**Background**

Robotics courses at universities and technical schools want one machine on which students program driving, mapping and handling together. It is a mecanum-wheel robot car with a small gripping arm, carrying its own computer, screen and sensors.

**Goals**

- Drive in any direction at 1.0 m/s or more, and climb a 5° ramp fully loaded.
- Carry 15 kg on the chassis and 0.5 kg in the gripper.
- Keep all four wheels on the floor when one of them stands 25 mm higher than the others.
- Grip blocks 20 to 70 mm wide and keep them upright while the arm moves.
- Serve both sides and the rear, with the fingertips reaching 430 mm from the arm's vertical axis. Behind the robot, grip at 40 mm above the floor or lower.
- Work through an hour of mixed lesson use on one charge.

**Constraints**

- 200 robots a year.
- Chassis with wheels within 460 x 460 mm, the arm apart; complete robot no heavier than 12 kg, so that one person can lift it.
- Supplied units to be carried: computer board 100 x 80 mm (holes 86 x 58 mm); 7-inch touchscreen (holes 157 x 115 mm); lidar 76 mm across (M3 holes 34 x 30 mm); depth camera 165 x 40 x 30 mm with one M6 thread in its foot; 38 mm square USB camera watching the grip.
- The lidar needs a free view over the front half circle.
- One button within reach cuts power to all drives.
- Leads that cross the arm's turning base can be renewed without dismantling the arm.
- Dry indoor use.
- The maker is a small robot firm with machining, sheet work, printing and electronics assembly in reach, and the usual suppliers of castings, mouldings, extrusions, stampings, gears and finishing.

The designer's answer:

## What the lesson floor asks

The robot weighs about 10 kg, and 26 kg loaded. On the 5° ramp it needs 25.9 x 9.81 x sin 5° = 22 N, or 0.28 N m at each 100 mm wheel. The arm works slowly but will be driven into tables, so its links are sized for stalled motors as well as for the 0.5 kg.

## Decisions

**1. A rocking rear axle keeps four wheels down.** A mecanum wheel off the floor gives no side force, and the car then turns off course. A rigid chassis would have to twist 4° over its 360 mm track. Four sprung wheels would let the arm's height change with the load. So the rear motors stand on their own plate, which rocks 5° each way about a lengthwise 8 mm shaft. That gives 360 x sin 5° = 31 mm. Two posts meet the upper deck at the ends.

The shaft's bearings are 81 mm apart, one on each side of the axle. Rear wheels pulling against each other at rated torque make 18.6 N x 0.36 m = 6.7 N m, or 83 N per bearing. With the rollers' side force and 15 kg aboard, the rear one takes an estimated 180 N of its 590. One 9.5 mm spine carries both bearing holders, so a sagging deck doesn't put them out of line.

**2. Two flat decks on columns.** A folded box would be stiffer but would hide the boards from students. Decks of 2.3 mm 5052 stand 60 mm apart, with battery and boards between them. They are narrowed to 178 mm at the waist. The price is sag: about 2.3 mm between the axles under 15 kg, an estimate to be tested.

**3. Nine rollers a wheel.** A 46 mm roller at 45° covers about 40° of the turn. Nine sit 40° apart, so each takes over as the last one leaves; eight would sit 45° apart and leave gaps. Each rubber roller has a nylon bush turning on a clamped steel tube, so nothing runs on a screw thread.

**4. Geared brushed motors carry the wheels directly.** Each 24 V, 35 W motor with a 19:1 head gives 0.93 N m rated and 327 rpm, which is 1.7 m/s at the rim. On the diagonal only two wheels drive, which leaves 1.7 / √2 = 1.2 m/s; a 27:1 head would leave 0.85. The controller is to cap the speed in every direction at 1.2 m/s. Separate wheel bearings would widen the car. Instead the gearhead bears about 75 N at 55 mm overhang, or 4.1 N m. That stays open: the supplier must confirm this load and an endurance run prove it, or the wheel needs a bearing of its own.

**5. Both lifting motors sit at the shoulder.** A geared stepper with its brake weighs 0.60 kg. At the elbow it would add 0.60 x 9.81 x 0.135 = 0.79 N m to the shoulder. Here one motor turns the 135 mm upper arm. The other turns a 31 mm crank, whose rod swings the 160 mm forearm. Two further parallelograms keep the wrist level. Without brakes the arm would sink onto its buffers when power goes. So each of the two motors has one on its rear shaft that then closes: 0.1 N m, against the 1.4 / 26.85 = 0.05 that the arm puts on it.

**6. Torque, axis by axis.** A stepper runs at 0.22 N m; through 26.85:1 at 80% that is 4.7 N m. Holding at 0.28 N m gives 6 N m. Forearm, wrist and gripper are estimated at 0.42 kg.

| Axis | Needs | Has |
|---|---|---|
| Wheel | 0.28 N m on the ramp | 0.93 N m |
| Base | 0.17 kg m² x 8.7 rad/s² (100°/s in 0.2 s) = 1.5 N m | 4.7 N m |
| Shoulder | 0.92 kg at 135 mm, plus the arm itself: 1.4 N m | 4.7 N m |
| Crank | 0.77 kg at 160 mm, plus the forearm: 1.3 N m | 4.7 N m |
| Gripper | 4.9 N held by friction | 12 N or more per finger |

The heads have hardened gears for 5 N m, 7 at peak; a 3 N m head would be overloaded by its own motor.

**7. Upper arm and forearm are paired 3 mm plates.** Paired 6061 plates set the bearings wide apart and leave room for leads inside. The elbow turns on a hardened 8 mm axle. The smallest ball bearings, 3 x 10 x 4, are the weak spot. At rated torque and the worst fold the rod pulls 4.7 / 0.031 / sin 40° = 236 N, and the far tail bearing takes 83% of it, 195 N, against a static rating of 220 N. A stall there gives about 250 N, over that rating. So before release the tail needs stronger bearings, or the crank's motor less current in that fold. Urethane buffers end the shoulder, crank and elbow. Hall switches set the zero of base, shoulder and crank.

**8. The base turns 190° on a crossed roller bearing.** The base motor turns with the turret, and its shaft is held in a fixed hub. A slip ring would have to pass camera data. A 5.5 mm bundle in a rolling loop of 16.5 mm radius needs none. It has a plug at each end and two opening clips.

**9. Fingers move parallel.** Plainly pivoted fingers would tilt about 16° between 20 and 70 mm blocks. A servo turns one toothed link, which meshes with the other, and plain links complete each parallelogram. At 1 N m each finger presses 1 / (2 x 0.042) = 12 N at least, so friction of 0.21 holds the block. Ribbed TPU fingers wear silicone sleeves.

**10. Sensors in front, arm behind.** The lidar stands under a shelf held from its rear, and scans above the depth camera. The computer and screen sit on the shelf. Two shelf supports, the leads that rise to the shelf and the arm interrupt the lidar's view behind.

**11. One 22.2 V, 5 Ah pack.** The controller limits the wheels to 10.6 A. With 2 A for the arm, 0.4 A to hold its brakes open and 1.8 A for the 5 V supplies that makes 14.8 A, only just under the fuse's 15 A. A blade fuse should carry no more than about 80% of its rating for long, so the time at full draw must be worked out, or the wheels' limit lowered. The 19 mm button follows the fuse and cuts everything. A corner of the arm's box sweeps √(64² + 100²) = 119 mm round the arm's axis, and would pass 13 mm above a button inside that circle. So the button's rim stays 146 mm from the axis. The charging socket stands 131 mm from it, or the box would strike a charger's plug.

## Making 200 a year

- **Sheet and plate:** laser-cut and bent where needed; 200 sets don't justify press tools. Bearing seats are reamed in jigs, and the seating faces of the cheeks, the spine and the pivot's holders milled square.
- **Hubs, cores and pins:** turned from bar.
- **Columns, rocker block, roller tubes:** sawn from stock.
- **Wrist bracket:** milled, as it is forked and threaded on three sides.
- **Rollers, bushes, fingers, sleeves:** moulded. The rollers alone number 7,200 a year.
- **Cable guide:** printed.
- **Bought:** gearmotors, steppers, servo, bearings, battery, sensors, computer, switches, buffers and fasteners.

## Putting it together

1. Fit columns, pivot block and front drives to the lower deck.
2. Slide in the rocking axle, then bolt on the spine. Let the rear hanger find its place on the shaft before tightening it.
3. Add boards, battery and leads, then the upper deck with its tower, and the depth camera.
4. Build the linkage lying on its side, threading each layer onto the elbow's axle. Add the motors, turret and base.
5. Fit the gripper, bolt the arm down, lay its harness and close the box.
6. Fit the wheels last. Each comes off by one set screw.

## Against the brief

- **Speed:** met ahead and sideways, 1.2 m/s. On the diagonal 1.0 m/s takes 270 rpm; whether the 24 V motors reach it on a nearly empty pack is to be worked out.
- **Ramp:** met on rated torque.
- **15 kg on the chassis:** not shown yet; the decks' stress at the waist and the gearheads' rating are missing, and the sag above is to be tested.
- **0.5 kg in the gripper:** met on torque and grip.
- **Uneven floor:** met, 31 mm.
- **Blocks:** met, 2 to 82 mm at the tips, kept upright by the rods.
- **Both sides and rear:** met, 190°.
- **Reach:** met, 471 mm with a 70 mm block.
- **Low grip:** met, 191 + 135 sin 5° − 160 sin 81° − 15.5 = 29 mm.
- **One hour:** to be tested; the 111 Wh pack allows a mean of 111 W.
- **Size:** met, 412 x 418 mm over the wheel bolts.
- **Mass:** met, 10.4 kg.
- **Supplied units and front view:** met.
- **One button:** met; it cuts everything, and the brakes then hold the arm. Only the shoulder motor's brake passes over the button, 80 mm above it. The wheels have no brakes, so a check is due on whether the loaded robot rolls down the ramp without power.
- **Renewable leads:** met; the lower clip opens with the base at 110 to 140°.
- **Dry indoor use:** met; open boards, bare aluminium and blackened steel suit it.
- **Volume:** suited to 200 a year; not costed.

Until a stop post touches, the chassis stands on three points: two front wheels and the pivot. Tipping with the arm held out sideways is to be tested. If it tips, ballast must go at the front of the lower deck, where the three points stand widest.

The model that follows has no ballast. The tests of tipping, deck sag, gearheads and running time hold up its release. So do the tail's bearings and the open sums on deck stress, fuse load, diagonal speed and rolling on the ramp.

design.py (build123d, millimetres) builds the pieces and their assembly, and ends with product, the parts list, where each made piece names the folder of its shop programs. Its other words: bodies: what moves as one, the first standing still; joins: how the copies of a body hold; joints: a tree, each at 0 in the pose drawn; stops: copies that meet at the end of a range; loops: pins that close a linkage; couples: gears, screws, belts and cables; rolls: how it runs on the floor; cables: drawn only; order: each copy with the way it comes from, and how far; show: about six seconds of the product at work; along: threaded on before the wire is fixed; yearly: how many are made in a year; spec: the ratings, loads, sizes and flows of such a product; drives: what moves each axis; tools: tool points with their payload. Part 1 of 4:

FILE: design.py
"""The depth camera looks toward -x. The arm stands at the rear, turned to the robot's left (-y)."""

from collections import defaultdict, namedtuple
from contextlib import contextmanager
from math import acos, asin, atan2, cos, degrees, hypot, pi, radians, sin, tan

from build123d import *


def polar(r, angle, about=(0, 0)):
    return (about[0] + r * cos(radians(angle)), about[1] + r * sin(radians(angle)))


def ring_of(count, diameter, start=0):
    return [polar(diameter / 2, start + 360 * k / count) for k in range(count)]


def grid(xs, ys):
    return [(x, y) for x in xs for y in ys]


def both(value):
    return (-value, value)


def swung(point, angle):
    return polar(hypot(*point), degrees(atan2(point[1], point[0])) + angle)


# ---------------------------------------------------------------- sizes

# Materials and stock
SHEET, BAR, EXTRUSION, HIGH_STRENGTH = "aluminium 5052-H32", "aluminium 6061-T6", "aluminium 6063-T6", "aluminium 7075-T6"
BRASS, STEEL, STEEL_TUBE = "brass C360", "free-cutting steel 11SMnPb30", "stainless steel 304"
ACETAL, NYLON, PRINTED, RUBBER, SILICONE = "acetal (POM)", "PA6", "PETG", "rubber NR", "silicone"
TPU = "TPU"  # Shore 95 A, modulus 50 MPa or more
T15, T19, T23, T27, T30, T48, T63, T79, T95 = 1.52, 1.9, 2.28, 2.66, 3.04, 4.76, 6.35, 7.94, 9.53
PCB = 1.6
PITCH = {2.5: 0.45, 3: 0.5, 4: 0.7, 5: 0.8, 6: 1, 8: 1.25}
CLEAR = {2.5: 2.9, 3: 3.4, 4: 4.5, 5: 5.5, 6: 6.6}
SUNK = {3: 6.8, 4: 9}  # seats of ISO 10642 heads
LEAD_IN = 0.3
CLOSE_HOLE = 3.1  # where an M3 screw locates
CLINCH = {3: (4.2, 6.3, 1.5), 4: (5.4, 7.9, 2)}  # self-clinching nuts: hole, body, height

# Chassis
WHEEL_R, AXLE_X, WHEEL_Y = 50, 156, 180
LOWER_TOP, COLUMN_HEIGHT = 28.5, 60
LOWER_UNDER = LOWER_TOP - T23
UPPER_UNDER = LOWER_TOP + COLUMN_HEIGHT
UPPER_TOP = UPPER_UNDER + T23
DECK_HALF, WAIST_HALF = 122, 89
DECK_FRONT = [(-197, 90), (-177, DECK_HALF), (-132, DECK_HALF), (-103, WAIST_HALF), (61, WAIST_HALF)]
UPPER_EDGE = DECK_FRONT + [(100, DECK_HALF), (178, DECK_HALF), (190, 110)]
LOWER_EDGE = DECK_FRONT + [(96, 118), (103, 118)]
ROCKER_X = (111.5, 188.5)
ROCKER_EDGE = [(ROCKER_X[0], 116), (116, DECK_HALF), (184, DECK_HALF), (ROCKER_X[1], 116)]
ROCKER_FLANGE, ROCKER_FLANGE_END, ROCKER_FLANGE_HALF = 24, 9, 114  # the flanges run on past the brackets' bolts
COLUMNS = grid([-187], both(73)) + grid([90], both(93))
OPENING_X, OPENING_Y = (-53, 35), 58
DECK_CHAMFER = 0.3  # on both faces of the upper deck, where hands and leads meet it
UPPER_SPARE = grid([-83], both(66)) + grid([-74], both(22))
LOWER_SPARE = grid([-173], both(20)) + grid([-163], both(71)) + grid([-55, -5, 69], [-81])
BUTTON_AT, BUTTON_D, JACK_AT = (-14, -75), 19, (19, -77)  # both outside the circle that the arm's box sweeps
DEPTH_CAMERA_X, DEPTH_SCREW_X = -196, -187

# Wheel drives
MOTOR_FACE_Y, GEARHEAD_D, GEARHEAD_PILOT, GEARHEAD_PCD = 125, 36, 22, 28
GEARHEAD_HOLES = ring_of(4, GEARHEAD_PCD, 45)
SHAFT_D, SHAFT_FLAT, FLAT_LENGTH, WHEEL_SHAFT = 8, 3.5, 12, 20
WHEEL_RATIO, ARM_RATIO = 19, 26.85
BRACKET_HALF, BRACKET_FOOT = 27, 29
BRACKET_BOLTS = grid(both(22), [99, 112])  # from the axle's middle
BRACKET_EDGE = MOTOR_FACE_Y - T30
BRACKET_RISE = WHEEL_R - LOWER_UNDER

# Wheels
ROLLERS, ROLLER_R, ROLLER_END_R, ROLLER_HALF, ROLLER_SKEW = 9, 9.5, 6.55, 23, 45
ROLLER_ORBIT = WHEEL_R - ROLLER_R
BUSH_D, BUSH_BORE, BUSH_HALF, AXLE_D, AXLE_BORE = 8, 5.2, 23.3, 5, 3.2  # a greased nylon bush on a clamped steel tube
TAB_HALF, TAB_R, TAB_ROOT = 23.6, 4.5, (32.5, 44.5)
WHEEL_HALF, WHEEL_BORE, WHEEL_PCD = 25, 22, 47
WHEEL_HOLES = ring_of(6, WHEEL_PCD)
TAB_BEND_Z = WHEEL_HALF - 2 * T15
TAB_START = (TAB_HALF - T15) / sin(radians(ROLLER_SKEW)) - TAB_BEND_Z
TAB_REACH = (TAB_BEND_Z - TAB_START) * sin(radians(ROLLER_SKEW))
CORE_D, CORE_LENGTH, PLATE_BORE = 57, 2 * (WHEEL_HALF - T15), 25
HUB_FLANGE_D, HUB_FLANGE, HUB_BOSS_D, HUB_BOSS, HUB_SPIGOT_D, HUB_SPIGOT, HUB_SET_Z = 58, 4, 28, 20, 21.8, 4, -17
# name, x, side, hand, turn of the first roller, turn of the first bolt from there
WHEELS = [("front left", -AXLE_X, -1, 1, 78, 0), ("front right", -AXLE_X, 1, -1, 24, 0),
          ("rear left", AXLE_X, -1, -1, 52, 60), ("rear right", AXLE_X, 1, 1, 110, 0)]

# Pendulum, with a bearing on each side of the axle
PIVOT_Z, BLOCK_BAR, BLOCK_SCREW_Y = 41, 25.4, 8
BEAM_HALF, BEAM_TOP, BEAM_SCREWS_Y = 66, 23.5, (-58, -20, 20, 58)  # the pivot block spreads its load across the deck
PIVOT_BLOCK_X, ROCKER_BLOCK_X, ROCKER_SCREWS_X = 92, (114, 158), (120, 152)
HANGER_EYE, HANGER_BEAM, HANGER_SCREW_Y = 11.5, 15, 45
PIVOT_SHAFT_X, PIVOT_SHAFT_LENGTH = 86, 90
COLLAR_D, COLLAR_LENGTH, COLLAR_NOSE_D = 18, 9, 10.4
STOP_POSTS, STOP_HEIGHT, ROCK = grid([124], both(67)), 50, 5
PIVOT_BLOCK_SCREWS = grid([PIVOT_BLOCK_X - T95 / 2], BEAM_SCREWS_Y)
ROCKER_BLOCK_SCREWS = grid(ROCKER_SCREWS_X, both(BLOCK_SCREW_Y))
# A spine stands between the decks and carries both bearings, so that they stay in line
SPINE_X, SPINE_UNDER, SPINE_FILLET, SPINE_THREAD = 45, 70, 5, 13
SPINE_FEET, SPINE_HEAD = grid([52, 75], [0]), (75, 0)
SPINE_BLOCK_Z, SPINE_HANGER_Z = 58.5, (74.5, 83.5)

# Flanged bearings: bore, outside, width, inner ring, flange diameter, flange width
F623, F688 = (3, 10, 4, 5.2, 11.5, 1), (8, 16, 5, 10.6, 18, 1.1)
BEARING_PRESS = 0.01  # N7 seats
F623_SEAT, F688_SEAT = F623[1] - BEARING_PRESS, F688[1] - BEARING_PRESS
# The rods' plain bearings, for 1200 N at rest: bore, outside, length, flange diameter, flange width; each turns on a clamped steel sleeve
PLAIN, SLEEVE_D, SLEEVE_LENGTH = (5, 6, 3.5, 10, 0.5), 5, 4

# Electrics between the decks
BATTERY, BATTERY_X = (124, 71, 42), -14
STRAPS_X, STRAP_WIDTH, STRAP = (-46, 18), 20, 1
BATTERY_Y = WAIST_HALF - BATTERY[1] / 2
CONTROLLER, CONTROLLER_AT = (76, 80), (-12, -28)
DRIVER, DRIVER_AT, DRIVER_STACK = (56, 72), (-98, -32), 25
ARM_BOARD, ARM_BOARD_X = (96, 62), -10
BOARD_INSET, BOARD_POST = 4, 6
FUSE_AT, PLUG_AT, FUSE_EAR = (8, -79), (-36, -79), 15
CHARGING_FUSE_AT = (35, -8)
ARM_PLUG, ARM_PLUG_AT = (14, 25, 7.6), (65, 44)  # the arm comes off here
ARM_PLUG_TIE = [(ARM_PLUG_AT[0] + x, ARM_PLUG_AT[1]) for x in both((ARM_PLUG[0] + STRAP) / 2)]
USB_HUB, USB_HUB_AT, USB_PITCH = (24, 62, 11), (-104, 55), 9
USB_HUB_SCREWS = grid([USB_HUB_AT[0] + x for x in both(USB_HUB[0] / 2 + 4)], [USB_HUB_AT[1]])
VOLTS, MOTOR_AMPS, MOTOR_PEAK_AMPS = 22.2, 2.3, 7

# Sockets, from the middle of their board to the middle of their pins
DRIVER_SOCKETS = {"supply": (0, -26), "right motor": (-12.5, 26), "left motor": (12.5, 26), "signals": (14, -17)}
CONTROLLER_SOCKETS = {"supply": (-21, -30), "arm": (-32, -23), "computer": (23.5, -23), "hub": (23.5, -9), "usb": (-33.5, -9), "can": (33.5, -8),
                      "front driver": (-13, 35.5), "rear driver": (13, 35.5), "front left": (-33.5, 7), "front right": (-33.5, 22),
                      "rear left": (33.5, 7), "rear right": (33.5, 22), "radio": (20, -34), "display": (0, 29)}
ARM_SOCKETS = {"harness": (16, -24), "camera": (-1, -26), "servo": (32, -25), "shoulder": (-29, 26.5), "base": (-3, 26.5), "crank": (23, 26.5),
               "shoulder home": (-15, -26), "crank home": (43.5, 15), "base home": (43.5, 3)}
XH_HIGH, VH_HIGH, PH_HIGH, HEADER_HIGH = 7, 10.9, 6, 8.5  # JST XH, VH and PH, 2.54 socket strip
XT30_HIGH, MICRO_FIT_HIGH = 10.7, 9.9
PLUG_PITCH, MOTOR_PITCH, PLUG_HIGH, PLUG_DEEP, TERMINAL_DEEP = 5.08, 3.81, 4.5, 4, 19  # 5.08 terminals for the supply, 3.81 for the motors


def board_holes(size, at=(0, 0)):
    return [(at[0] + x, at[1] + y) for x, y in grid(both(size[0] / 2 - BOARD_INSET), both(size[1] / 2 - BOARD_INSET))]


# Tower
SHELF_X, SHELF_HALF, SHELF_UNDER = (-163, -38), 83, 188
SHELF_TOP = SHELF_UNDER + T30
SCREEN_X, SCREEN_POST = -100.5, 60
SCREEN_HOLES = grid(both(57.5), both(78.5))  # 7 inch panel, 115 x 157
SCREEN_POSTS = [(SCREEN_X + x, y) for x, y in SCREEN_HOLES]
SUPPORT_Y = SCREEN_HOLES[1][1]
SUPPORT_HEIGHT, SUPPORT_FOOT_X, SUPPORT_TOP_X = SHELF_UNDER - UPPER_TOP, (-111, -51), -68
COMPUTER_AT, COMPUTER_POST = (-102, 18), 10
COMPUTER_HOLES = grid([-46, 40], [-23, 35])  # Jetson Nano carrier, 86 x 58
COMPUTER_POSTS = [(COMPUTER_AT[0] + x, COMPUTER_AT[1] + y) for x, y in COMPUTER_HOLES]
LIDAR_X, RISER, RISER_POSTS = -89, (72, 54), (15, 25, 8)
RISER_HOLES, LIDAR_HOLES = grid(both(31), both(22)), grid(both(17), both(15))

# Arm base and turret
ARM_X, BASE_PLATE, BASE_BOLT = 125, (120, 168), (50, 77)
BASE_BOLTS = grid(both(BASE_BOLT[0]), both(BASE_BOLT[1]))
HANGER_X = ARM_X + BASE_BOLT[0]  # the pendulum's hanger takes the arm's two rear bolts
BASE_TOP = UPPER_TOP + T30
SLEW_BORE, SLEW_D, SLEW_SPLIT, SLEW_RING, SLEW_STEP = 25, 80, 50, 12, 1
SLEW_PCD = 67
SLEW_OUTER_HOLES, SLEW_INNER_HOLES = ring_of(6, SLEW_PCD), ring_of(4, 37, 45)
BASE_HUB_D, BASE_HUB_LENGTH, BASE_HUB_HOLES = 24, 13.5, ring_of(4, 16, 45)
FLOOR_UNDER = BASE_TOP + SLEW_RING + SLEW_STEP
FLOOR_TOP = FLOOR_UNDER + T63
TURRET_TOP = FLOOR_TOP + T48
TURRET_FRONT = [(39, -70), (48, -58), (48, 22)]
TURRET_BOLTS = grid(both(36), [-49]) + grid(both(41), [7])  # the front pair stands clear of the gearheads for the driver
BOX_HALF, BOX_Y, BOX_HEIGHT, BOX_LIP = 64, (26, 100), 53, 13
BOX_MIDDLE, BOX_DEPTH = sum(BOX_Y) / 2, BOX_Y[1] - BOX_Y[0]
TRAY_HALF = BOX_DEPTH / 2 - T15 - 0.2
COVER_HALF = BOX_HALF - T15
BOX_LOW_SCREW, BOX_TOP_SCREW = (BOX_DEPTH / 2 - 8.5, 9), BOX_HEIGHT - 8.5
BOX_SLOT_X, BOX_SLOT_TOP, BOX_VENT_Z = 48, 34.5, 30
BASE_RANGE, STOP_SLOT, STOP_HEAD = (-5, 185), 7, 5.5  # a screw's head on the slewing ring runs in a slot of the turret's floor
# The harness crosses the base joint as one sleeved bundle, in a rolling loop between the slewing ring and an open guide under the turret.
# It has a plug at each end and lies in two cushioned clips, so that it is renewed on the built arm
HARNESS_D, HARNESS_AT, HARNESS_HOLE, GROMMET_BORE, GROMMET_D = 5.5, (47.5, 56), 22, 19, 26
HARNESS_SLOT, HARNESS_SLOT_AT, EDGE_STRIP = (24, 14), (9, 50), 1
LOOP_IN, LOOP_OUT, LOOP_TURN = 43, 76, 142
LOOP_BEND = (LOOP_OUT - LOOP_IN) / 2  # three diameters
GUIDE_SPAN, GUIDE_WALL, GUIDE_LIP, GUIDE_LEDGE, GUIDE_HIGH, GUIDE_BOSS = (62, 143), 2, 7, 1.2, 11.6, 8.5
GUIDE_SCREW_R, GUIDE_SCREW_ANGLES, GUIDE_SUNK = 83.5, (72, 100, 130), 6.9
GUIDE_SCREWS = [polar(GUIDE_SCREW_R, a) for a in GUIDE_SCREW_ANGLES]
CLIP_R, CLIP_WIDE, CLIP_TAB, CLIP_REACH = 4.5, 9, 1.2, 9
BASE_CLIP_R, BASE_CLIP_ANGLE, BOX_CLIP = 47.5, 108, (55, 24)
BASE_CLIP_SCREW = polar(BASE_CLIP_R + CLIP_REACH, BASE_CLIP_ANGLE)
KEY_WAYS = [(x, y) for x, y in BASE_BOLTS if y > 0]  # for the driver

# Linkage. Side view: (forward, up); across it, + is the side of the shoulder motor
SHOULDER, UPPER_ARM, FOREARM, TAIL = (71, 191), 135, 160, 31
UPPER_ANGLE, FORE_ANGLE = 92, -38
LEVEL_REAR, LEVEL_FRONT = polar(20, 150), polar(30, 59)
ELBOW = polar(UPPER_ARM, UPPER_ANGLE, SHOULDER)
WRIST = polar(FOREARM, FORE_ANGLE, ELBOW)
CRANK_PIN, TAIL_PIN = polar(-TAIL, FORE_ANGLE, SHOULDER), polar(-TAIL, FORE_ANGLE, ELBOW)
POST_PIN, REAR_PIN = [(p[0] + LEVEL_REAR[0], p[1] + LEVEL_REAR[1]) for p in (SHOULDER, ELBOW)]
FRONT_PIN, WRIST_PIN = [(p[0] + LEVEL_FRONT[0], p[1] + LEVEL_FRONT[1]) for p in (ELBOW, WRIST)]
SHOULDER_RANGE, CRANK_RANGE = (-3, 87), (-48, 43)
CHEEK_IN, UPPER_IN, FORE_IN, CRANK_IN, HUB_IN, TRIANGLE_IN = 21.4, 16, 10, 9.25, 2.5, SLEEVE_LENGTH / 2
FORE_RING_IN, NOSE_D, NOSE = FORE_IN - F623[5], 5, 0.5  # a nose bears on an inner ring alone
WRIST_HALF = FORE_RING_IN - NOSE
CHEEK_FOOT = TURRET_TOP - SHOULDER[1]
CHEEK_SCREWS_F, POST_SCREWS_F = (-7, -84), (-20, -38)
UPPER_SPACERS, ELBOW_STOP = [(28, -5.5), (69, -5), (28, 41), (64, 41), (103, 41)], (112.5, 2.5)
FORE_SPACERS = [(25, 40), (80, 37.5), (63, -3), (103, -3), (145, -3)]
UPPER_TIE, FORE_TIE, TIE_LOOP = UPPER_SPACERS[3], FORE_SPACERS[2], 11.6  # cable ties
LANE = (TRIANGLE_IN + T30 + FORE_IN) / 2  # where the leads pass the elbow
# The elbow's axle bears the 1130 N of a stalled arm: the forearm turns on ball bearings, the triangles on plain ones
ELBOW_PLAIN, ELBOW_HOLE, ELBOW_THREAD, ELBOW_SPACERS = (SHAFT_D, 10, 4, 15, 1), 4.1, 9, (1.8, 3)
ARM_HUB_D, ARM_HUB_PCD = 28, 19
ARM_HUB_HOLES = ring_of(4, ARM_HUB_PCD, 45)
SHOULDER_HUB, CRANK_HUB = UPPER_IN - HUB_IN, CRANK_IN - HUB_IN
CRANK_SPIGOT_D, CRANK_SPIGOT = 10.4, UPPER_IN - F688[5] - CRANK_IN  # it pilots the crank and butts on the idle plate's bearing
HUB_SET_SCREW = 5
# The crank's hub is slit, and a screw across the slit clamps it to the shaft
CLAMP_TURN, CLAMP_SLIT, CLAMP_SCREW_R, CLAMP_SEAT, CLAMP_STEP = 140, 1, 9, 6, 5.75
CLAMP_HOLES = [polar(ARM_HUB_PCD / 2, a) for a in (-15, 35, 85)]  # all in the half that has the flat, so that the other can close
CRANK_HUB_SCREWS = [swung(p, CLAMP_TURN) for p in CLAMP_HOLES]
ROD_HALF, DRIVE_ROD_HALF, ROD_EYE = 3.5, 4, 6
ROD_BOW, ROD_BOW_AT = 6, 114  # the upper level rod bows round the tail pin
TAIL_PIN_LENGTH, TAIL_PIN_PRESS, PIVOT_THREAD = 2 * FORE_RING_IN, 0.03, 7.5
WRIST_FOOT, WRIST_BACK, WRIST_FACE, WRIST_SCREWS_F, WRIST_FORK = 4.5, 6.5, 23, (8, 18), 17
WRIST_RECESS_D, WRIST_RECESS, WRIST_PIN_HOLE, WRIST_SLEEVE = 9, 2.8, SLEEVE_D + 0.1, 8
STEPPER, STEPPER_SHAFT, STEPPER_FLAT, STEPPER_FLAT_LENGTH = 42, 23, 3, 13  # NEMA 17; the shaft measures 7 across its flat
D_PLAY, D_PILOT, D_LEAD_IN = 0.03, 5.8, 1.4  # the hubs' broached bores

# A buffer on each cheek ends its axis: at one end it meets an edge of the link, at the other a lug
BUFFER_R, BUFFER_D, BUFFER_BORE, BUFFER_LENGTH, LUG_HALF = 26, 9, 6, 6, 3.5
UPPER_BACK = ((-14.5, 8), (17, 47))
CRANK_FLANK = (polar(ARM_HUB_D / 2 - 0.02, 75), polar(ROD_EYE - 0.02, 75, (TAIL, 0)))


def buffer_on(a, b, r=BUFFER_R, d=BUFFER_D):
    """The angle at which a buffer of diameter d, r from the axis, touches the edge from a to b."""
    heading = atan2(b[1] - a[1], b[0] - a[0])
    return degrees(heading + asin((a[1] * cos(heading) - a[0] * sin(heading) + d / 2) / r))


LUG_LEAD = degrees(asin((LUG_HALF + BUFFER_D / 2) / BUFFER_R))
SHOULDER_BUFFER = UPPER_ANGLE - SHOULDER_RANGE[0] + buffer_on(*UPPER_BACK)
CRANK_BUFFER = FORE_ANGLE - CRANK_RANGE[0] + 180 + buffer_on(*CRANK_FLANK)
SHOULDER_LUG = SHOULDER_BUFFER - UPPER_ANGLE + SHOULDER_RANGE[1] + LUG_LEAD
CRANK_LUG = CRANK_BUFFER - FORE_ANGLE + CRANK_RANGE[1] + LUG_LEAD

# Two buffers on a pin in the upper arm end the elbow both ways: folded they meet the forearm's belly, stretched its tail
FORE_BELLY = ((170, -11), (-41, -10))
ELBOW_BUFFER, STOP_PIN_D = (5, 10, 7), 6
STOP_FROM_ELBOW = (ELBOW_STOP[0] - UPPER_ARM, ELBOW_STOP[1])
BELLY_TOUCH = [buffer_on(*FORE_BELLY, way * hypot(*STOP_FROM_ELBOW), ELBOW_BUFFER[1]) + turn for way, turn in ((1, 0), (-1, 180))]
ELBOW_RANGE = [round(FORE_ANGLE - UPPER_ANGLE + a - degrees(atan2(*STOP_FROM_ELBOW[::-1])), 1) for a in BELLY_TOUCH]

# Each axis finds its zero where a magnet comes up to a Hall switch, just before the low end of its range
HALL_D, HALL_LENGTH, HALL_GAP, MAGNET, RING_MAGNET, MAGNET_POST = 5, 16, 1.5, (4, 3), (10, 3), 8
SHOULDER_HALL, CRANK_MAGNET, BASE_MAGNET = polar(30, 165), (-20, 0), polar(46, 324)
SHOULDER_MAGNET = swung(SHOULDER_HALL, SHOULDER_RANGE[0] - UPPER_ANGLE)
CRANK_HALL, BASE_HALL = swung(CRANK_MAGNET, FORE_ANGLE - CRANK_RANGE[0]), swung(BASE_MAGNET, -BASE_RANGE[0])

# Gripper. Plan: (across, forward) from the middle of the servo
GRIP_F = 244
GRIP_TOP = WRIST[1] - WRIST_FOOT
GRIP_UNDER = GRIP_TOP - T30  # the frame's neck bears a stalled arm's push
FINGER_HEIGHT, SPIGOT, SPIGOT_D, EYE_BORE, POST_D = 16, 2.5, 4.95, 5, 6.35
POST_LENGTH = FINGER_HEIGHT + SPIGOT
GRIP_FLOOR = GRIP_UNDER - POST_LENGTH
GEAR_MODULE, GEAR_TEETH, TEETH_CUT, BACKLASH = 1.25, 16, 7, 0.2
GEAR_R = GEAR_MODULE * GEAR_TEETH / 2
JAW_LINK, JAW_ANGLE, JAW_OFFSET, JAW_EYE = 42, 34, (14, -17), 4.25
JAW_PIVOT = (GEAR_R + JAW_OFFSET[0], JAW_OFFSET[1])
KNUCKLE = polar(JAW_LINK, 90 - JAW_ANGLE, (GEAR_R, 0))
FINGER_FACE, FINGER_TIP, SLEEVE_WALL, SLEEVE_CAP = -5.5, 56, 1.2, 45
FINGER_SCREW, FINGER_PIN, FINGER_PIN_LENGTH, TOE_IN = (-2, 8), (11.5, 3.3), 22, 3
FINGER_HEEL, FINGER_POINT = (16, 0), (-1.5, FINGER_TIP)
FINGER_ROOT, FINGER_NECK, FINGER_TIP_HEIGHT, FINGER_WALL, SLEEVE_START, DRAFT = -8, 13, 13, 1.8, 5, 0.75
TREAD_PITCH, TREAD_WIDE, TREAD_DEEP = 4, 0.6, 0.3
SLEEVE_BARB = 0.6
SERVO_HOLES, HORN_HOLES = grid(both(24), both(5)), [(7, 0), (0, 7)]  # standard servo, 25T horn
# MG996R size, from the seat of its ears: the ears, the case's end, the boss, the horn's face
SERVO_HEIGHT, SERVO_EAR, SERVO_UNDER, SERVO_BOSS, SERVO_REACH = 36.6, 2.5, -7.5, 2, 16.9
SERVO_SPACER = 2.5  # a shim: 1.5 to 4 suit the servos whose horn stands 16 to 18.5 from the ears
SERVO_Z = GRIP_TOP + SERVO_SPACER
HORN_SPACER, HORN_SPACER_RIM = T48, 4
HORN_Z = SERVO_Z - SERVO_REACH
LINK_TOP = HORN_Z - HORN_SPACER
STALK_V, STALK_HALF, STALK_HEIGHT, STALK_FOOT, STALK_LEAN = -13, 9, 50, 11, 47
STALK_SCREWS = grid(both(4.5), [-23.5])
CAMERA, CAMERA_SCREW_X, CAMERA_SEAT = (38, 38, 12.5), 6, 5
FRAME_SCREWS = [(0, WRIST[0] + f - GRIP_F) for f in WRIST_SCREWS_F]

# ---------------------------------------------------------------- features

ON = (Align.CENTER, Align.CENTER, Align.MIN)
UNDER = (Align.CENTER, Align.CENTER, Align.MAX)
CUT = Mode.SUBTRACT
UP, DOWN = (0, 0, 1), (0, 0, -1)

# A hole made after the blank: "drill", "tap", "ream", "sink" or a pilot's "seat", of size d, entered at a point
Bore = namedtuple("Bore", "kind d at along depth blind", defaults=[False])
# A flange: the place of its bend on the parent, the bend's ends, the angle, its own face and flanges
Flange = namedtuple("Flange", "at span angle face flanges", defaults=[()])


def through(kind, d, points, t, along=DOWN):
    return [Bore(kind, d, (x, y, t if along == DOWN else 0), along, t) for x, y in points]


def bore(holes):
    for h in holes:
        with Locations(Plane(h.at, z_dir=-Vector(h.along))):
            d = CLEAR[h.d] if h.kind == "sink" else h.d
            Cylinder(d / 2, h.depth, align=UNDER, mode=CUT)
            if h.kind == "seat":
                with Locations((0, 0, -h.depth)):
                    Cone(0, d / 2, d / 2 / tan(radians(59)), align=UNDER, mode=CUT)
            elif h.blind:
                Cylinder((d - PITCH[d]) / 2, h.depth + 2 * PITCH[d], align=UNDER, mode=CUT)
            if h.kind in ("sink", "ream"):
                mouth = SUNK[h.d] if h.kind == "sink" else d + 2 * LEAD_IN
                Cone(d / 2, mouth / 2, (mouth - d) / 2, align=UNDER, mode=CUT)


def rounded(corners, radius=0, mode=Mode.ADD):
    """A polygon whose corners are (x, y), or (x, y, a radius of their own)."""
    ends = []
    for before, here, after in zip([corners[-1], *corners], corners, [*corners[1:], corners[0]]):
        r, p = here[2] if len(here) > 2 else radius, Vector(*here[:2])
        a, b = (Vector(*before[:2]) - p).normalized(), (Vector(*after[:2]) - p).normalized()
        half = acos(max(-1, min(1, a.dot(b)))) / 2
        ends.append((p + a * (r / tan(half)), p + (a + b).normalized() * (r / sin(half) - r), p + b * (r / tan(half))) if r else (p, None, p))
    edges = []
    for (a, middle, b), (following, _, _) in zip(ends, [*ends[1:], ends[0]]):
        if middle is not None:
            edges.append(Edge.make_three_point_arc(a, middle, b))
        if (following - b).length > 1e-6:
            edges.append(Edge.make_line(b, following))
    face = Face(Wire(edges))
    add(face if face.normal_at().Z > 0 else -face, mode=mode)


def about_x(half):
    return half + [(p[0], -p[1], *p[2:]) for p in reversed(half)]


def about_y(half):
    return half + [(-p[0], *p[1:]) for p in reversed(half)]


def holes(points, d):
    with Locations(*points):
        Circle(d / 2, mode=CUT)


def discs(points, d):
    with Locations(*points):
        Circle(d / 2)


def block(xs, ys, zs, mode=Mode.ADD):
    with Locations((sum(xs) / 2, sum(ys) / 2, min(zs))):
        Box(abs(xs[1] - xs[0]), abs(ys[1] - ys[0]), abs(zs[1] - zs[0]), align=ON, mode=mode)


def rod(d, z0, z1, points=((0, 0),), mode=Mode.ADD):
    with Locations(*[(x, y, min(z0, z1)) for x, y in points]):
        Cylinder(d / 2, abs(z1 - z0), align=ON, mode=mode)


def turned(profile):
    """Revolves a half section of (radius, z) about z."""
    with BuildSketch(Plane.XZ) as section:
        rounded(profile)
    revolve(section.sketch, Axis.Z)


def hexagon(across, z0, z1, mode=Mode.ADD):
    with BuildSketch(Plane.XY.offset(z0)) as section:
        RegularPolygon(across / 2, 6, major_radius=False)
    extrude(section.sketch, z1 - z0, mode=mode)


def beyond(place, flange, t):
    """Where a flange's face lies, after a bend of inside radius t."""
    return place * flange.at * Pos(0, 0, 2 * t) * Rot(flange.angle, 0, 0) * Pos(0, 0, -2 * t)


def fold(face, flanges, t, place=Location()):
    extrude(face.moved(place), t, dir=Plane(place).z_dir)
    for f in flanges:
        edge = Plane(place * f.at)
        strip = Face(Wire.make_polygon([edge.from_local_coords(p) for p in ((f.span[0], 0, 0), (f.span[1], 0, 0), (f.span[1], 0, t), (f.span[0], 0, t))]))
        revolve(strip, Axis(edge.from_local_coords((0, 0, 2 * t)), edge.x_dir), f.angle)
        fold(f.face, f.flanges, t, beyond(place, f, t))


def panel(corners, radius=0, cuts=()):
    """A face of a sheet piece, with round holes (x, y, d) or slots (x, y, d, length along y)."""
    with BuildSketch() as s:
        rounded(corners, radius)
        for x, y, d, *length in cuts:
            with Locations((x, y)):
                SlotOverall(length[0], d, rotation=90, mode=CUT) if length else Circle(d / 2, mode=CUT)
    return s.sketch


def edge_at(x, y, turn=0):
    return Pos(x, y) * Rot(0, 0, turn)


# ---------------------------------------------------------------- chassis

def bracket_bolts(x):
    return [(x + dx, side * y) for dx, y in BRACKET_BOLTS for side in both(1)]


BOARD_FEET = board_holes(CONTROLLER, CONTROLLER_AT) + board_holes(DRIVER, DRIVER_AT)
FUSE_SCREWS = [polar(FUSE_EAR, 0, FUSE_AT), polar(FUSE_EAR, -90, CHARGING_FUSE_AT)]
LOWER_DECK_NUTS = BOARD_FEET + USB_HUB_SCREWS + FUSE_SCREWS


def make_lower_deck():
    with BuildPart() as p:
        with BuildSketch():
            rounded(about_x(LOWER_EDGE), 2)
            holes(COLUMNS, CLEAR[5])
            holes(bracket_bolts(-AXLE_X) + PIVOT_BLOCK_SCREWS + SPINE_FEET + LOWER_SPARE, CLEAR[4])
            holes(ARM_PLUG_TIE, CLEAR[3])
            holes(LOWER_DECK_NUTS, CLINCH[3][0])
            holes([(DEPTH_SCREW_X, 0)], 7)
            with Locations(*[(x, WAIST_HALF - BATTERY[1] - 1.25) for x in STRAPS_X]):
                SlotOverall(STRAP_WIDTH + 4, 2.5, mode=CUT)
        extrude(amount=T23)
    return p.part


SUPPORT_FEET = grid(SUPPORT_FOOT_X, both(SUPPORT_Y))
RISER_FEET = [(LIDAR_X + x, y) for x, y in RISER_HOLES]
FRONT_FEET, REAR_FEET = [grid([ARM_X + x], both(BASE_BOLT[1])) for x in both(BASE_BOLT[0])]
HANGER_SCREWS = grid([HANGER_X], both(HANGER_SCREW_Y))
PENDULUM_SCREWS = HANGER_SCREWS + [SPINE_HEAD]


def harness_slot(x=0, wider=0):
    with BuildSketch() as s:
        with Locations((x + HARNESS_SLOT_AT[0], HARNESS_SLOT_AT[1])):
            RectangleRounded(*[size + 2 * wider for size in HARNESS_SLOT], 4 + wider)
    return s.sketch


def upper_deck_flat():
    with BuildSketch() as s:
        rounded(about_x(UPPER_EDGE), 2)
        rounded(about_x([(x, OPENING_Y) for x in OPENING_X]), 2, CUT)
        holes(COLUMNS, CLEAR[5])
        holes(SUPPORT_FEET + RISER_FEET + UPPER_SPARE, CLEAR[3])
        holes(FRONT_FEET, CLINCH[4][0])
        holes(REAR_FEET + PENDULUM_SCREWS + [(ARM_X + BASE_CLIP_SCREW[0], BASE_CLIP_SCREW[1])], CLEAR[4])
        add(harness_slot(ARM_X), mode=CUT)
        holes([(DEPTH_SCREW_X, 0)], CLEAR[6])
        holes([BUTTON_AT], BUTTON_D + 0.2)
        holes([JACK_AT], 8.2)
    return s.sketch


def make_upper_deck():
    with BuildPart() as p:
        extrude(upper_deck_flat(), T23)
        rims = [rim for face in p.faces().filter_by(Plane.XY) for rim in (face.outer_wire(), face.inner_wires().sort_by(SortBy.LENGTH)[-1])]
        chamfer([edge for rim in rims for edge in rim.edges()], DECK_CHAMFER)  # the outline and the cable opening
    return p.part


def rocker_plate_sheet():
    floor = panel(about_x(ROCKER_EDGE), 2, [(x, y, CLEAR[4]) for x, y in bracket_bolts(AXLE_X) + ROCKER_BLOCK_SCREWS + STOP_POSTS])
    bend = 2 * T23
    wall = panel(about_y([(ROCKER_FLANGE_HALF, 0), (ROCKER_FLANGE_HALF, ROCKER_FLANGE_END - bend, 2), (20, ROCKER_FLANGE - bend, 20)]), 0,
                 [(0, PIVOT_Z - LOWER_UNDER - bend, SHAFT_D + 1)])
    return floor, [Flange(edge_at(x, 0, -s * 90), both(ROCKER_FLANGE_HALF), 90, wall) for x, s in zip(ROCKER_X, both(1))]


def make_rocker_plate():
    with BuildPart() as p:
        fold(*rocker_plate_sheet(), T23)
    return p.part


COLUMN_SLOT = [(10, 3.1), (8.2, 3.1), (8.2, 5.5), (6.6, 5.5), (3.9, 2.8)]  # 20 series, slot 6
COLUMN_QUARTER = [(x, -y, 0.4) for x, y in COLUMN_SLOT] + [(x, y, 0.4) for x, y in reversed(COLUMN_SLOT)] + [(10, 10, 1.5)]
COLUMN_CORE = 4.2
COLUMN_BORES = [Bore("tap", 5, (0, 0, 0), UP, 13, True), Bore("tap", 5, (0, 0, COLUMN_HEIGHT), DOWN, 13, True)]


def column_section():
    with BuildSketch() as s:
        rounded([(*polar(hypot(x, y), degrees(atan2(y, x)) + turn), r) for turn in (0, 90, 180, 270) for x, y, r in COLUMN_QUARTER])
        Circle(COLUMN_CORE / 2, mode=CUT)
    return s.sketch


def make_column():
    with BuildPart() as p:
        extrude(column_section(), COLUMN_HEIGHT)
        bore(COLUMN_BORES)
    return p.part


def motor_bracket_sheet():
    foot = panel(about_y([(BRACKET_HALF, 0), (BRACKET_HALF, -BRACKET_FOOT, 3)]), 0, [(x, y - BRACKET_EDGE, CLEAR[4]) for x, y in BRACKET_BOLTS])
    axle = BRACKET_RISE - T30
    wall = panel(about_y([(BRACKET_HALF, 0), (BRACKET_HALF, 7, 3), (18, axle + 20, 16)]), 0, [(0, axle, GEARHEAD_PILOT + 0.2)])
    return foot, [Flange(edge_at(0, 0), both(BRACKET_HALF), 90, wall)]


BRACKET_BORES = [Bore("drill", CLEAR[3], (x, 2 * T30, BRACKET_RISE + T30 + z), (0, -1, 0), T30) for x, z in GEARHEAD_HOLES]


def make_motor_bracket():
    with BuildPart() as p:
        fold(*motor_bracket_sheet(), T30)
        bore(BRACKET_BORES)
    return p.part


BLOCK_FOOT = LOWER_TOP - PIVOT_Z


def block_feet(places):
    return [Bore("tap", 4, (y, BLOCK_FOOT, z), (0, 1, 0), 9.5, True) for y, z in places]


def spine_bolts(heights):
    return through("drill", CLEAR[5], [(0, z - PIVOT_Z) for z in heights], T95)


PIVOT_BLOCK_BORES = through("ream", F688_SEAT, [(0, 0)], T95) + block_feet(grid(BEAM_SCREWS_Y, [T95 / 2])) + spine_bolts([SPINE_BLOCK_Z])


def make_pivot_block():
    with BuildPart() as p:
        with BuildSketch():
            rounded(about_y([(BEAM_HALF, BLOCK_FOOT, 0.5), (BEAM_HALF, 3, 2), (8, BEAM_TOP, 2)]))
        extrude(amount=T95)
        bore(PIVOT_BLOCK_BORES)
    return p.part


ROCKER_BLOCK_LENGTH = ROCKER_BLOCK_X[1] - ROCKER_BLOCK_X[0]
ROCKER_BLOCK_TOP = BLOCK_FOOT + BLOCK_BAR
ROCKER_BLOCK_BORES = (through("ream", SHAFT_D, [(0, 0)], ROCKER_BLOCK_LENGTH) + block_feet([(y, x - ROCKER_BLOCK_X[0]) for x, y in ROCKER_BLOCK_SCREWS])
                      + [Bore("tap", 4, (0, ROCKER_BLOCK_TOP, x - ROCKER_BLOCK_X[0]), (0, -1, 0), ROCKER_BLOCK_TOP) for x in ROCKER_SCREWS_X])


def make_rocker_block():  # one bore holds the whole shaft
    with BuildPart() as p:
        block(both(BLOCK_BAR / 2), (BLOCK_FOOT, ROCKER_BLOCK_TOP), (0, ROCKER_BLOCK_LENGTH))
        bore(ROCKER_BLOCK_BORES)
    return p.part


HANGER_TOP = UPPER_UNDER - PIVOT_Z
HANGER_BORES = (through("ream", F688_SEAT, [(0, 0)], T95) + spine_bolts(SPINE_HANGER_Z)
                + [Bore("tap", 4, (y, HANGER_TOP, T95 / 2), (0, -1, 0), 9.5, True) for _, y in REAR_FEET + HANGER_SCREWS])


def make_pivot_hanger():
    half, under = BASE_PLATE[1] / 2, HANGER_TOP - HANGER_BEAM
    with BuildPart() as p:
        with BuildSketch():
            Circle(HANGER_EYE)
            rounded(about_y([(HANGER_EYE - 0.5, 0), (10, under, 4), (half, under, 3), (half, HANGER_TOP, 0.5)]))
        extrude(amount=T95)
        bore(HANGER_BORES)
    return p.part


PIVOT_BLOCK_FRONT, HANGER_FACE = PIVOT_BLOCK_X - T95, HANGER_X - T95 / 2
SPINE_BORES = ([Bore("tap", 4, (x, LOWER_TOP, T95 / 2), (0, 1, 0), 9.5, True) for x, _ in SPINE_FEET] + [Bore("tap", 4, (SPINE_HEAD[0], UPPER_UNDER, T95 / 2), (0, -1, 0), 9.5, True)]
               + [Bore("tap", 5, (x, z, T95 / 2), (-1, 0, 0), SPINE_THREAD, True) for x, z in [(PIVOT_BLOCK_FRONT, SPINE_BLOCK_Z), *grid([HANGER_FACE], SPINE_HANGER_Z)]])


def make_pivot_spine():
    """Seen from the side: a leg between the decks, against the pivot block, and a beam over the axle to the hanger."""
    with BuildPart() as p:
        with BuildSketch():
            rounded([(SPINE_X, LOWER_TOP), (PIVOT_BLOCK_FRONT, LOWER_TOP), (PIVOT_BLOCK_FRONT, SPINE_UNDER, SPINE_FILLET), (HANGER_FACE, SPINE_UNDER),
                     (HANGER_FACE, UPPER_UNDER), (SPINE_X, UPPER_UNDER)], 0.5)
        extrude(amount=T95)
        bore(SPINE_BORES)
    return p.part


def bush_profile(bore_d, outside, lead_in=LEAD_IN):
    """The half section of a reamed bush, from its outside of (radius, z) with z rising."""
    r, z0, z1 = bore_d / 2, outside[0][1], outside[-1][1]
    return [(r, z0 + lead_in), (r + lead_in, z0), *outside, (r + lead_in, z1), (r, z1 - lead_in)]


def plain_round(d, z0, z1, edge=0.4):
    return [(d / 2 - edge, z0), (d / 2, z0 + edge), (d / 2, z1 - edge), (d / 2 - edge, z1)]


def set_screw_hole(d, outside_d, z):
    return Bore("tap", d, (outside_d / 2, 0, z), (-1, 0, 0), outside_d / 2 - 2)


COLLAR_OUTSIDE = plain_round(COLLAR_D, 0, COLLAR_LENGTH - 1) + [(COLLAR_NOSE_D / 2, COLLAR_LENGTH - 1), (COLLAR_NOSE_D / 2, COLLAR_LENGTH)]
COLLAR_BORES = [set_screw_hole(4, COLLAR_D, 4)]


def make_pivot_collar():
    with BuildPart() as p:
        turned(bush_profile(SHAFT_D, COLLAR_OUTSIDE))
        bore(COLLAR_BORES)
    return p.part


# ---------------------------------------------------------------- wheels

def wheel_plate_sheet(hand):
    """The plate with its outer face on z = 0; the tabs fold toward the rollers."""
    inner, outer = TAB_ROOT
    tooth = [(inner - 1.6, -TAB_START - 1.2, 0.7), (inner - 1.6, -TAB_START + 1.6, 0.7), (inner, -TAB_START + 1.6, 0.7), (inner, -TAB_START, 0), (outer, -TAB_START, 0), (outer - 0.5, 0, 1)]
    turns = [360 * k / ROLLERS for k in range(ROLLERS)]
    with BuildSketch() as s:
        rounded([(*polar(hypot(x, y), hand * (degrees(atan2(y, x)) + turn)), r) for turn in turns for x, y, r in tooth])
        Circle(PLATE_BORE / 2, mode=CUT)
        holes(WHEEL_HOLES, CLEAR[4])
    with BuildSketch() as tab:
        eye = (-hand * ROLLER_ORBIT, TAB_REACH)
        rounded([(-hand * x, y) for x, y in ((inner, 0), (outer, 0), (ROLLER_ORBIT + TAB_R - 0.02, TAB_REACH), polar(TAB_R - 0.02, 158, (ROLLER_ORBIT, TAB_REACH)))])
        discs([eye], 2 * TAB_R)
        holes([eye], AXLE_BORE)
    span = tuple(sorted((-hand * inner, -hand * outer)))
    return s.sketch, [Flange(Rot(0, 0, turn) * edge_at(0, -hand * TAB_START, 90 + hand * 90), span, ROLLER_SKEW, tab.sketch) for turn in turns]


def wheel_plate(hand):
    with BuildPart() as p:
        fold(*wheel_plate_sheet(hand), T15)
    return p.part


def make_right_hand_wheel_plate():
    return wheel_plate(1)


def make_left_hand_wheel_plate():
    return wheel_plate(-1)


CORE_SPIGOT = plain_round(PLATE_BORE - 0.15, -T15, CORE_LENGTH + T15, LEAD_IN)  # a spigot at each end centres a plate
CORE_OUTSIDE = [*CORE_SPIGOT[:2], (CORE_SPIGOT[1][0], 0), *plain_round(CORE_D, 0, CORE_LENGTH, 0.5), (CORE_SPIGOT[1][0], CORE_LENGTH), *CORE_SPIGOT[2:]]
CORE_BORES = through("drill", 6, WHEEL_HOLES, CORE_LENGTH)


def make_wheel_core():
    with BuildPart() as p:
        turned(bush_profile(WHEEL_BORE, CORE_OUTSIDE))
        bore(CORE_BORES)
    return p.part


WHEEL_HUB_OUTSIDE = (plain_round(HUB_BOSS_D, -HUB_FLANGE - HUB_BOSS, 0)[:2] + [(HUB_BOSS_D / 2, -HUB_FLANGE)] + plain_round(HUB_FLANGE_D, -HUB_FLANGE, 0)
                     + [(HUB_SPIGOT_D / 2, 0)] + plain_round(HUB_SPIGOT_D, 0, HUB_SPIGOT)[2:])
WHEEL_HUB_BORES = [Bore("drill", CLEAR[4], (x, y, 0), DOWN, HUB_FLANGE) for x, y in WHEEL_HOLES] + [set_screw_hole(5, HUB_BOSS_D, HUB_SET_Z)]


def make_wheel_hub():
    with BuildPart() as p:
        turned(bush_profile(SHAFT_D, WHEEL_HUB_OUTSIDE))
        bore(WHEEL_HUB_BORES)
    return p.part


def make_roller():
    with BuildPart() as p:
        with BuildSketch(Plane.XZ):
            with BuildLine():
                ThreePointArc((ROLLER_END_R, -ROLLER_HALF), (ROLLER_R, 0), (ROLLER_END_R, ROLLER_HALF))
                Polyline((ROLLER_END_R, ROLLER_HALF), (BUSH_D / 2, ROLLER_HALF), (BUSH_D / 2, -ROLLER_HALF), (ROLLER_END_R, -ROLLER_HALF))
            make_face()
        revolve(axis=Axis.Z)
        fillet([e for e in p.edges().filter_by(GeomType.CIRCLE) if abs(e.radius - ROLLER_END_R) < 0.01], 0.6)
    return p.part


def make_roller_bush():
    with BuildPart() as p:
        Cylinder(BUSH_D / 2, 2 * BUSH_HALF)
        Hole(BUSH_BORE / 2)
    return p.part


def make_roller_axle():
    with BuildPart() as p:
        Cylinder(AXLE_D / 2, 2 * TAB_HALF)
        Hole(AXLE_BORE / 2)
    return p.part


# ---------------------------------------------------------------- tower

SHELF_SUNK = grid([SUPPORT_TOP_X], both(SUPPORT_Y))
SHELF_BORES = through("tap", 2.5, COMPUTER_POSTS, T30) + through("sink", 3, SHELF_SUNK, T30)


def make_shelf():
    with BuildPart() as p:
        with BuildSketch():
            rounded(about_x([(x, SHELF_HALF) for x in SHELF_X]), 3)
            holes(SCREEN_POSTS, CLEAR[3])
        extrude(amount=T30)
        bore(SHELF_BORES)
    return p.part


SUPPORT_REAR, SUPPORT_FOOT = SHELF_X[1] - 0.5, 4

SUPPORT_BORES = ([Bore("drill", CLEAR[3], (x, 0, T79 / 2), (0, 1, 0), SUPPORT_FOOT) for x in SUPPORT_FOOT_X]
                 + [Bore("tap", 3, (x, SUPPORT_HEIGHT, T79 / 2), (0, -1, 0), 7, True) for x in (SUPPORT_TOP_X, SCREEN_POSTS[2][0])])


def make_shelf_support():
    top, upright = SUPPORT_HEIGHT, SUPPORT_REAR - 4.5
    with BuildPart() as p:
        with BuildSketch():
            rounded([(-121, 0), (SUPPORT_REAR, 0), (SUPPORT_REAR, top), (-80, top), (-56, 70), (-68, SUPPORT_FOOT), (-121, SUPPORT_FOOT)], 0.5)
            rounded([(-63.5, SUPPORT_FOOT), (upright, SUPPORT_FOOT), (upright, 55), (-52.3, 65.5)], 0.8, CUT)
            rounded([(upright, 62), (upright, top - 13), (-46.5, top - 10), (-46.5, top - 3.5), (-63, top - 3.5), (-63, top - 12.5)], 0.8, CUT)
        extrude(amount=T79)
        bore(SUPPORT_BORES)
    return p.part


def make_riser_plate():
    with BuildPart() as p:
        with BuildSketch():
            RectangleRounded(*RISER, 5)
            holes(RISER_HOLES, CLEAR[3])
            holes(grid(both(24), both(9)), 8)
        extrude(amount=T19)
    return p.part


def make_lidar_plate():
    x, y = RISER[0] / 2, RISER[1] / 2
    with BuildPart() as p:
        with BuildSketch():
            rounded(about_y([(14, -y + 6, 8), (24, -y, 4), (x, -y, 4), (x, -y + 10, 4), (x - 10, 0, 12), (x, y - 10, 4), (x, y, 4), (24, y, 4), (14, y - 6, 8)]))
            holes(LIDAR_HOLES + RISER_HOLES, CLEAR[3])
        extrude(amount=T19)
    return p.part


# ---------------------------------------------------------------- arm base and turret

BASE_PLATE_BORES = through("sink", 3, SLEW_OUTER_HOLES + BASE_HUB_HOLES + [BASE_MAGNET], T30, UP) + through("tap", 3, [BASE_CLIP_SCREW], T30)


def make_base_plate():
    with BuildPart() as p:
        with BuildSketch():
            RectangleRounded(*BASE_PLATE, 6)
            holes(BASE_BOLTS, CLEAR[4])
            holes([(x - ARM_X, y) for x, y in PENDULUM_SCREWS], 9)  # over the screws of hanger and spine
            add(harness_slot(), mode=CUT)
        extrude(amount=T30)
        bore(BASE_PLATE_BORES)
    return p.part


def d_section():
    """A stepper's shaft, with its flat toward +x."""
    with BuildSketch() as s:
        Circle((SHAFT_D + D_PLAY) / 2)
        with Locations((STEPPER_FLAT + D_PLAY / 2, 0)):
            Rectangle(SHAFT_D, SHAFT_D, align=(Align.MIN, Align.CENTER), mode=CUT)
    return s.sketch


def stepper_hub(outside, bores, cuts=()):
    section = d_section()
    with BuildPart() as p:
        turned(bush_profile(D_PILOT, outside, D_LEAD_IN))
        extrude(section, STEPPER_SHAFT, both=True, mode=CUT)
        for xs, ys in cuts:
            block(xs, ys, both(STEPPER_SHAFT), CUT)
        bore(bores)
    return p.part


BASE_HUB_OUTSIDE = plain_round(BASE_HUB_D, 0, BASE_HUB_LENGTH)
BASE_HUB_BORES = [Bore("tap", 3, (x, y, 0), UP, 6, True) for x, y in BASE_HUB_HOLES]


def make_base_hub():
    return stepper_hub(BASE_HUB_OUTSIDE, BASE_HUB_BORES)


ARM_BOARD_POSTS = board_holes(ARM_BOARD, (ARM_BOARD_X, BOX_MIDDLE))
TURRET_FLOOR_BORES = through("sink", 3, SLEW_INNER_HOLES, T63) + through("tap", 4, TURRET_BOLTS, T63) + through("tap", 3, ARM_BOARD_POSTS + GUIDE_SCREWS, T63)


def make_turret_floor():
    short = degrees((STOP_SLOT - STOP_HEAD) / SLEW_PCD)
    with BuildPart() as p:
        with BuildSketch():
            rounded(about_y(TURRET_FRONT + [(BOX_HALF, TURRET_FRONT[-1][1]), (BOX_HALF, BOX_Y[1])]), 3)
            Circle(BASE_HUB_D / 2 + 1, mode=CUT)
            holes(KEY_WAYS, 8.5)
            holes([HARNESS_AT], GROMMET_D + 1)
            holes([BASE_HALL], CLEAR[HALL_D])
            with BuildLine(mode=Mode.PRIVATE):
                track = CenterArc((0, 0), SLEW_PCD / 2, short - BASE_RANGE[1], BASE_RANGE[1] - BASE_RANGE[0] - 2 * short)
            SlotArc(track, STOP_SLOT, mode=CUT)
        extrude(amount=T63)
        bore(TURRET_FLOOR_BORES)
    return p.part


def sweep_round(corners, start, angle, mode=Mode.ADD):
    """Revolves a section of (radius, z) about z, through part of a turn."""
    with BuildSketch(Plane.XZ.rotated((0, 0, start))) as section:
        rounded(corners)
    revolve(section.sketch, Axis.Z, angle, mode=mode)


def make_cable_guide():
    """A wall and a ledge on which the harness's loop rolls; it is open toward the axis and at both ends."""
    (start, end), wall = GUIDE_SPAN, LOOP_OUT + HARNESS_D / 2
    back, lip = wall + GUIDE_WALL, wall - GUIDE_LIP
    with BuildPart() as p:
        sweep_round([(lip, 0), (back, 0), (back, GUIDE_HIGH), (wall, GUIDE_HIGH), (wall, GUIDE_LEDGE), (lip, GUIDE_LEDGE)], start, end - start)
        rod(GUIDE_BOSS, 0, GUIDE_HIGH, GUIDE_SCREWS)
        with Locations(*[Rot(0, 0, a) for a in GUIDE_SCREW_ANGLES]):
            block((wall + 0.5, GUIDE_SCREW_R), both(GUIDE_BOSS / 2), (0, GUIDE_HIGH))
        rod(CLEAR[3], 0, GUIDE_HIGH, GUIDE_SCREWS, CUT)
        with Locations(*GUIDE_SCREWS):
            Cone(GUIDE_SUNK / 2, CLEAR[3] / 2, (GUIDE_SUNK - CLEAR[3]) / 2, align=ON, mode=CUT)
    return p.part


CHEEK_FEET = grid(both(CHEEK_IN + T48 / 2), [-SHOULDER[0] - f for f in CHEEK_SCREWS_F])
POST_FEET = grid([-TRIANGLE_IN - T48 / 2], [-SHOULDER[0] - f for f in POST_SCREWS_F])
TURRET_PLATE_BORES = (through("sink", 3, GEARHEAD_HOLES + CHEEK_FEET + POST_FEET, T48, UP) + through("tap", HALL_D, [BASE_HALL], T48)
                      + [Bore("seat", GEARHEAD_PILOT, (0, 0, T48), DOWN, 2.2, True)])


def make_turret_plate():
    with BuildPart() as p:
        with BuildSketch():
            rounded(about_y(TURRET_FRONT), 3)
            Circle(GEARHEAD_PILOT / 2 - 2, mode=CUT)
            holes(TURRET_BOLTS, CLEAR[4])
        extrude(amount=T48)
        bore(TURRET_PLATE_BORES)
    return p.part


def foot_taps(places):
    return [Bore("tap", 3, (f, CHEEK_FOOT, T48 / 2), (0, 1, 0), 8.5, True) for f in places]


# One cheek serves either side: the motor's holes are countersunk from both faces, and the foot is milled square
CHEEK_BORES = ([h for way in (DOWN, UP) for h in through("sink", 3, ring_of(4, GEARHEAD_PCD), T48, way)] + foot_taps(CHEEK_SCREWS_F)
               + through("tap", 4, [polar(BUFFER_R, a) for a in (SHOULDER_BUFFER, CRANK_BUFFER)], T48) + through("tap", HALL_D, [SHOULDER_HALL], T48))


def cheek_outline():
    with BuildSketch() as s:
        rounded([(-1, CHEEK_FOOT, 0.5), (0, -61, 6), (30, -4, 24), (15, 22.5, 24), (-34, 22.5, 3), (-38, 18, 3), (-60, 12, 20), (-87, 1, 8), (-92, -20, 8), (-92, CHEEK_FOOT, 0.5)])
        rounded([(5, -30, 4), (-13, -65, 5), (-66, -65, 10), (-76, -50, 10), (-60, -30, 10)], 0, CUT)
        Circle(GEARHEAD_PILOT / 2 + 0.1, mode=CUT)
    return s.sketch


def make_cheek():
    with BuildPart() as p:
        extrude(cheek_outline(), T48)
        bore(CHEEK_BORES)
    return p.part


LEVEL_POST_BORES = through("tap", 3, [LEVEL_REAR], T48) + through("tap", HALL_D, [CRANK_HALL], T48) + foot_taps(POST_SCREWS_F)


def make_level_post():
    x, y = LEVEL_REAR
    with BuildPart() as p:
        with BuildSketch():
            rounded([(-15, CHEEK_FOOT, 0.5), (-15, y - 6, 4), (x + 5.5, y, 4), (x + 2.5, y + 5, 4), (x - 9, y + 5, 5), (-34, -38, 20), (-43, CHEEK_FOOT + 12, 8), (-43, CHEEK_FOOT, 0.5)])
        extrude(amount=T48)
        bore(LEVEL_POST_BORES)
    return p.part


def box_tray_sheet():
    half, bend = BOX_HALF - 2 * T15, 2 * T15
    floor = panel(grid(both(half), [-TRAY_HALF]) + grid((half, -half), [TRAY_HALF]), 0,
                  [(x, y - BOX_MIDDLE, CLEAR[3]) for x, y in ARM_BOARD_POSTS] + [(x, y - BOX_MIDDLE, 8.5) for x, y in KEY_WAYS]
                  + [(HARNESS_AT[0], HARNESS_AT[1] - BOX_MIDDLE, HARNESS_HOLE)])
    cuts = [(0, BOX_TOP_SCREW - bend, CLEAR[3])] + [(y, BOX_LOW_SCREW[1] - bend, CLEAR[3]) for y in both(BOX_LOW_SCREW[0])]
    clip = {-1: [], 1: [(BOX_MIDDLE - BOX_CLIP[0] - CLIP_REACH, BOX_CLIP[1] - bend, CLEAR[3])]}
    side = about_y([(TRAY_HALF, 0), (TRAY_HALF, BOX_HEIGHT - bend, 1)])
    return floor, [Flange(edge_at(s * half, 0, -s * 90), both(TRAY_HALF), 90, panel(side, 0, cuts + clip[s])) for s in both(1)]


def make_box_tray():
    with BuildPart() as p:
        fold(*box_tray_sheet(), T15)
    return p.part


def box_cover_sheet():
    """The cover upside down: its top on z = 0, its front wall toward -y."""
    bend = 2 * T15
    x, y, drop = COVER_HALF - bend, BOX_DEPTH / 2 - bend, BOX_HEIGHT - bend

    def lip(lo, hi):
        return panel([(lo, 0), (hi, 0), (hi, BOX_LIP - 2, 1), (lo, BOX_LIP - 2, 1)])

    def wall(cuts):
        lo, hi = BOX_LIP - 1.5, drop - bend - 0.5
        spans = {1: (-hi, -lo), -1: (lo, hi)}
        return panel(about_y([(x, 0), (x, drop)]), 0, cuts), [Flange(edge_at(s * x, 0, -s * 90), spans[s], 90, lip(*spans[s])) for s in both(1)]

    front = wall([(s, drop, 8, 2 * BOX_SLOT_TOP) for s in both(BOX_SLOT_X)])  # open below, so that the cover lifts off the leads
    back = wall([(x, drop - BOX_VENT_Z, 4, 24) for x in range(-40, 41, 10)])  # vents
    lips = [Flange(edge_at(s * x, 0, -s * 90), both(y - 1.5), 90, lip(*both(y - 1.5))) for s in both(1)]
    return panel(about_y([(x, -y), (x, y)])), lips + [Flange(edge_at(0, -y, 180), both(x), 90, *front), Flange(edge_at(0, y), both(x), 90, *back)]


BOX_SCREWS = [(0, BOX_TOP_SCREW)] + grid(both(BOX_LOW_SCREW[0]), [BOX_LOW_SCREW[1]])
BOX_COVER_BORES = [Bore("drill", CLINCH[3][0], (s * COVER_HALF, y, BOX_HEIGHT - z), (-s, 0, 0), T15) for s in both(1) for y, z in BOX_SCREWS]


def make_box_cover():
    with BuildPart() as p:
        fold(*box_cover_sheet(), T15)
        bore(BOX_COVER_BORES)
    return p.part


# ---------------------------------------------------------------- linkage

SHOULDER_HUB_OUTSIDE = plain_round(ARM_HUB_D, 0, SHOULDER_HUB)
SHOULDER_HUB_BORES = through("tap", 3, ARM_HUB_HOLES, SHOULDER_HUB) + [set_screw_hole(HUB_SET_SCREW, ARM_HUB_D, SHOULDER_HUB / 2)]


def make_shoulder_hub():
    return stepper_hub(SHOULDER_HUB_OUTSIDE, SHOULDER_HUB_BORES)


CRANK_HUB_OUTSIDE = plain_round(CRANK_SPIGOT_D, -CRANK_SPIGOT, 0, 0.2)[:2] + [(CRANK_SPIGOT_D / 2, 0)] + plain_round(ARM_HUB_D, 0, CRANK_HUB)
CLAMP_SCREW_AT = (-CLAMP_SEAT, -CLAMP_SCREW_R, CRANK_HUB / 2)
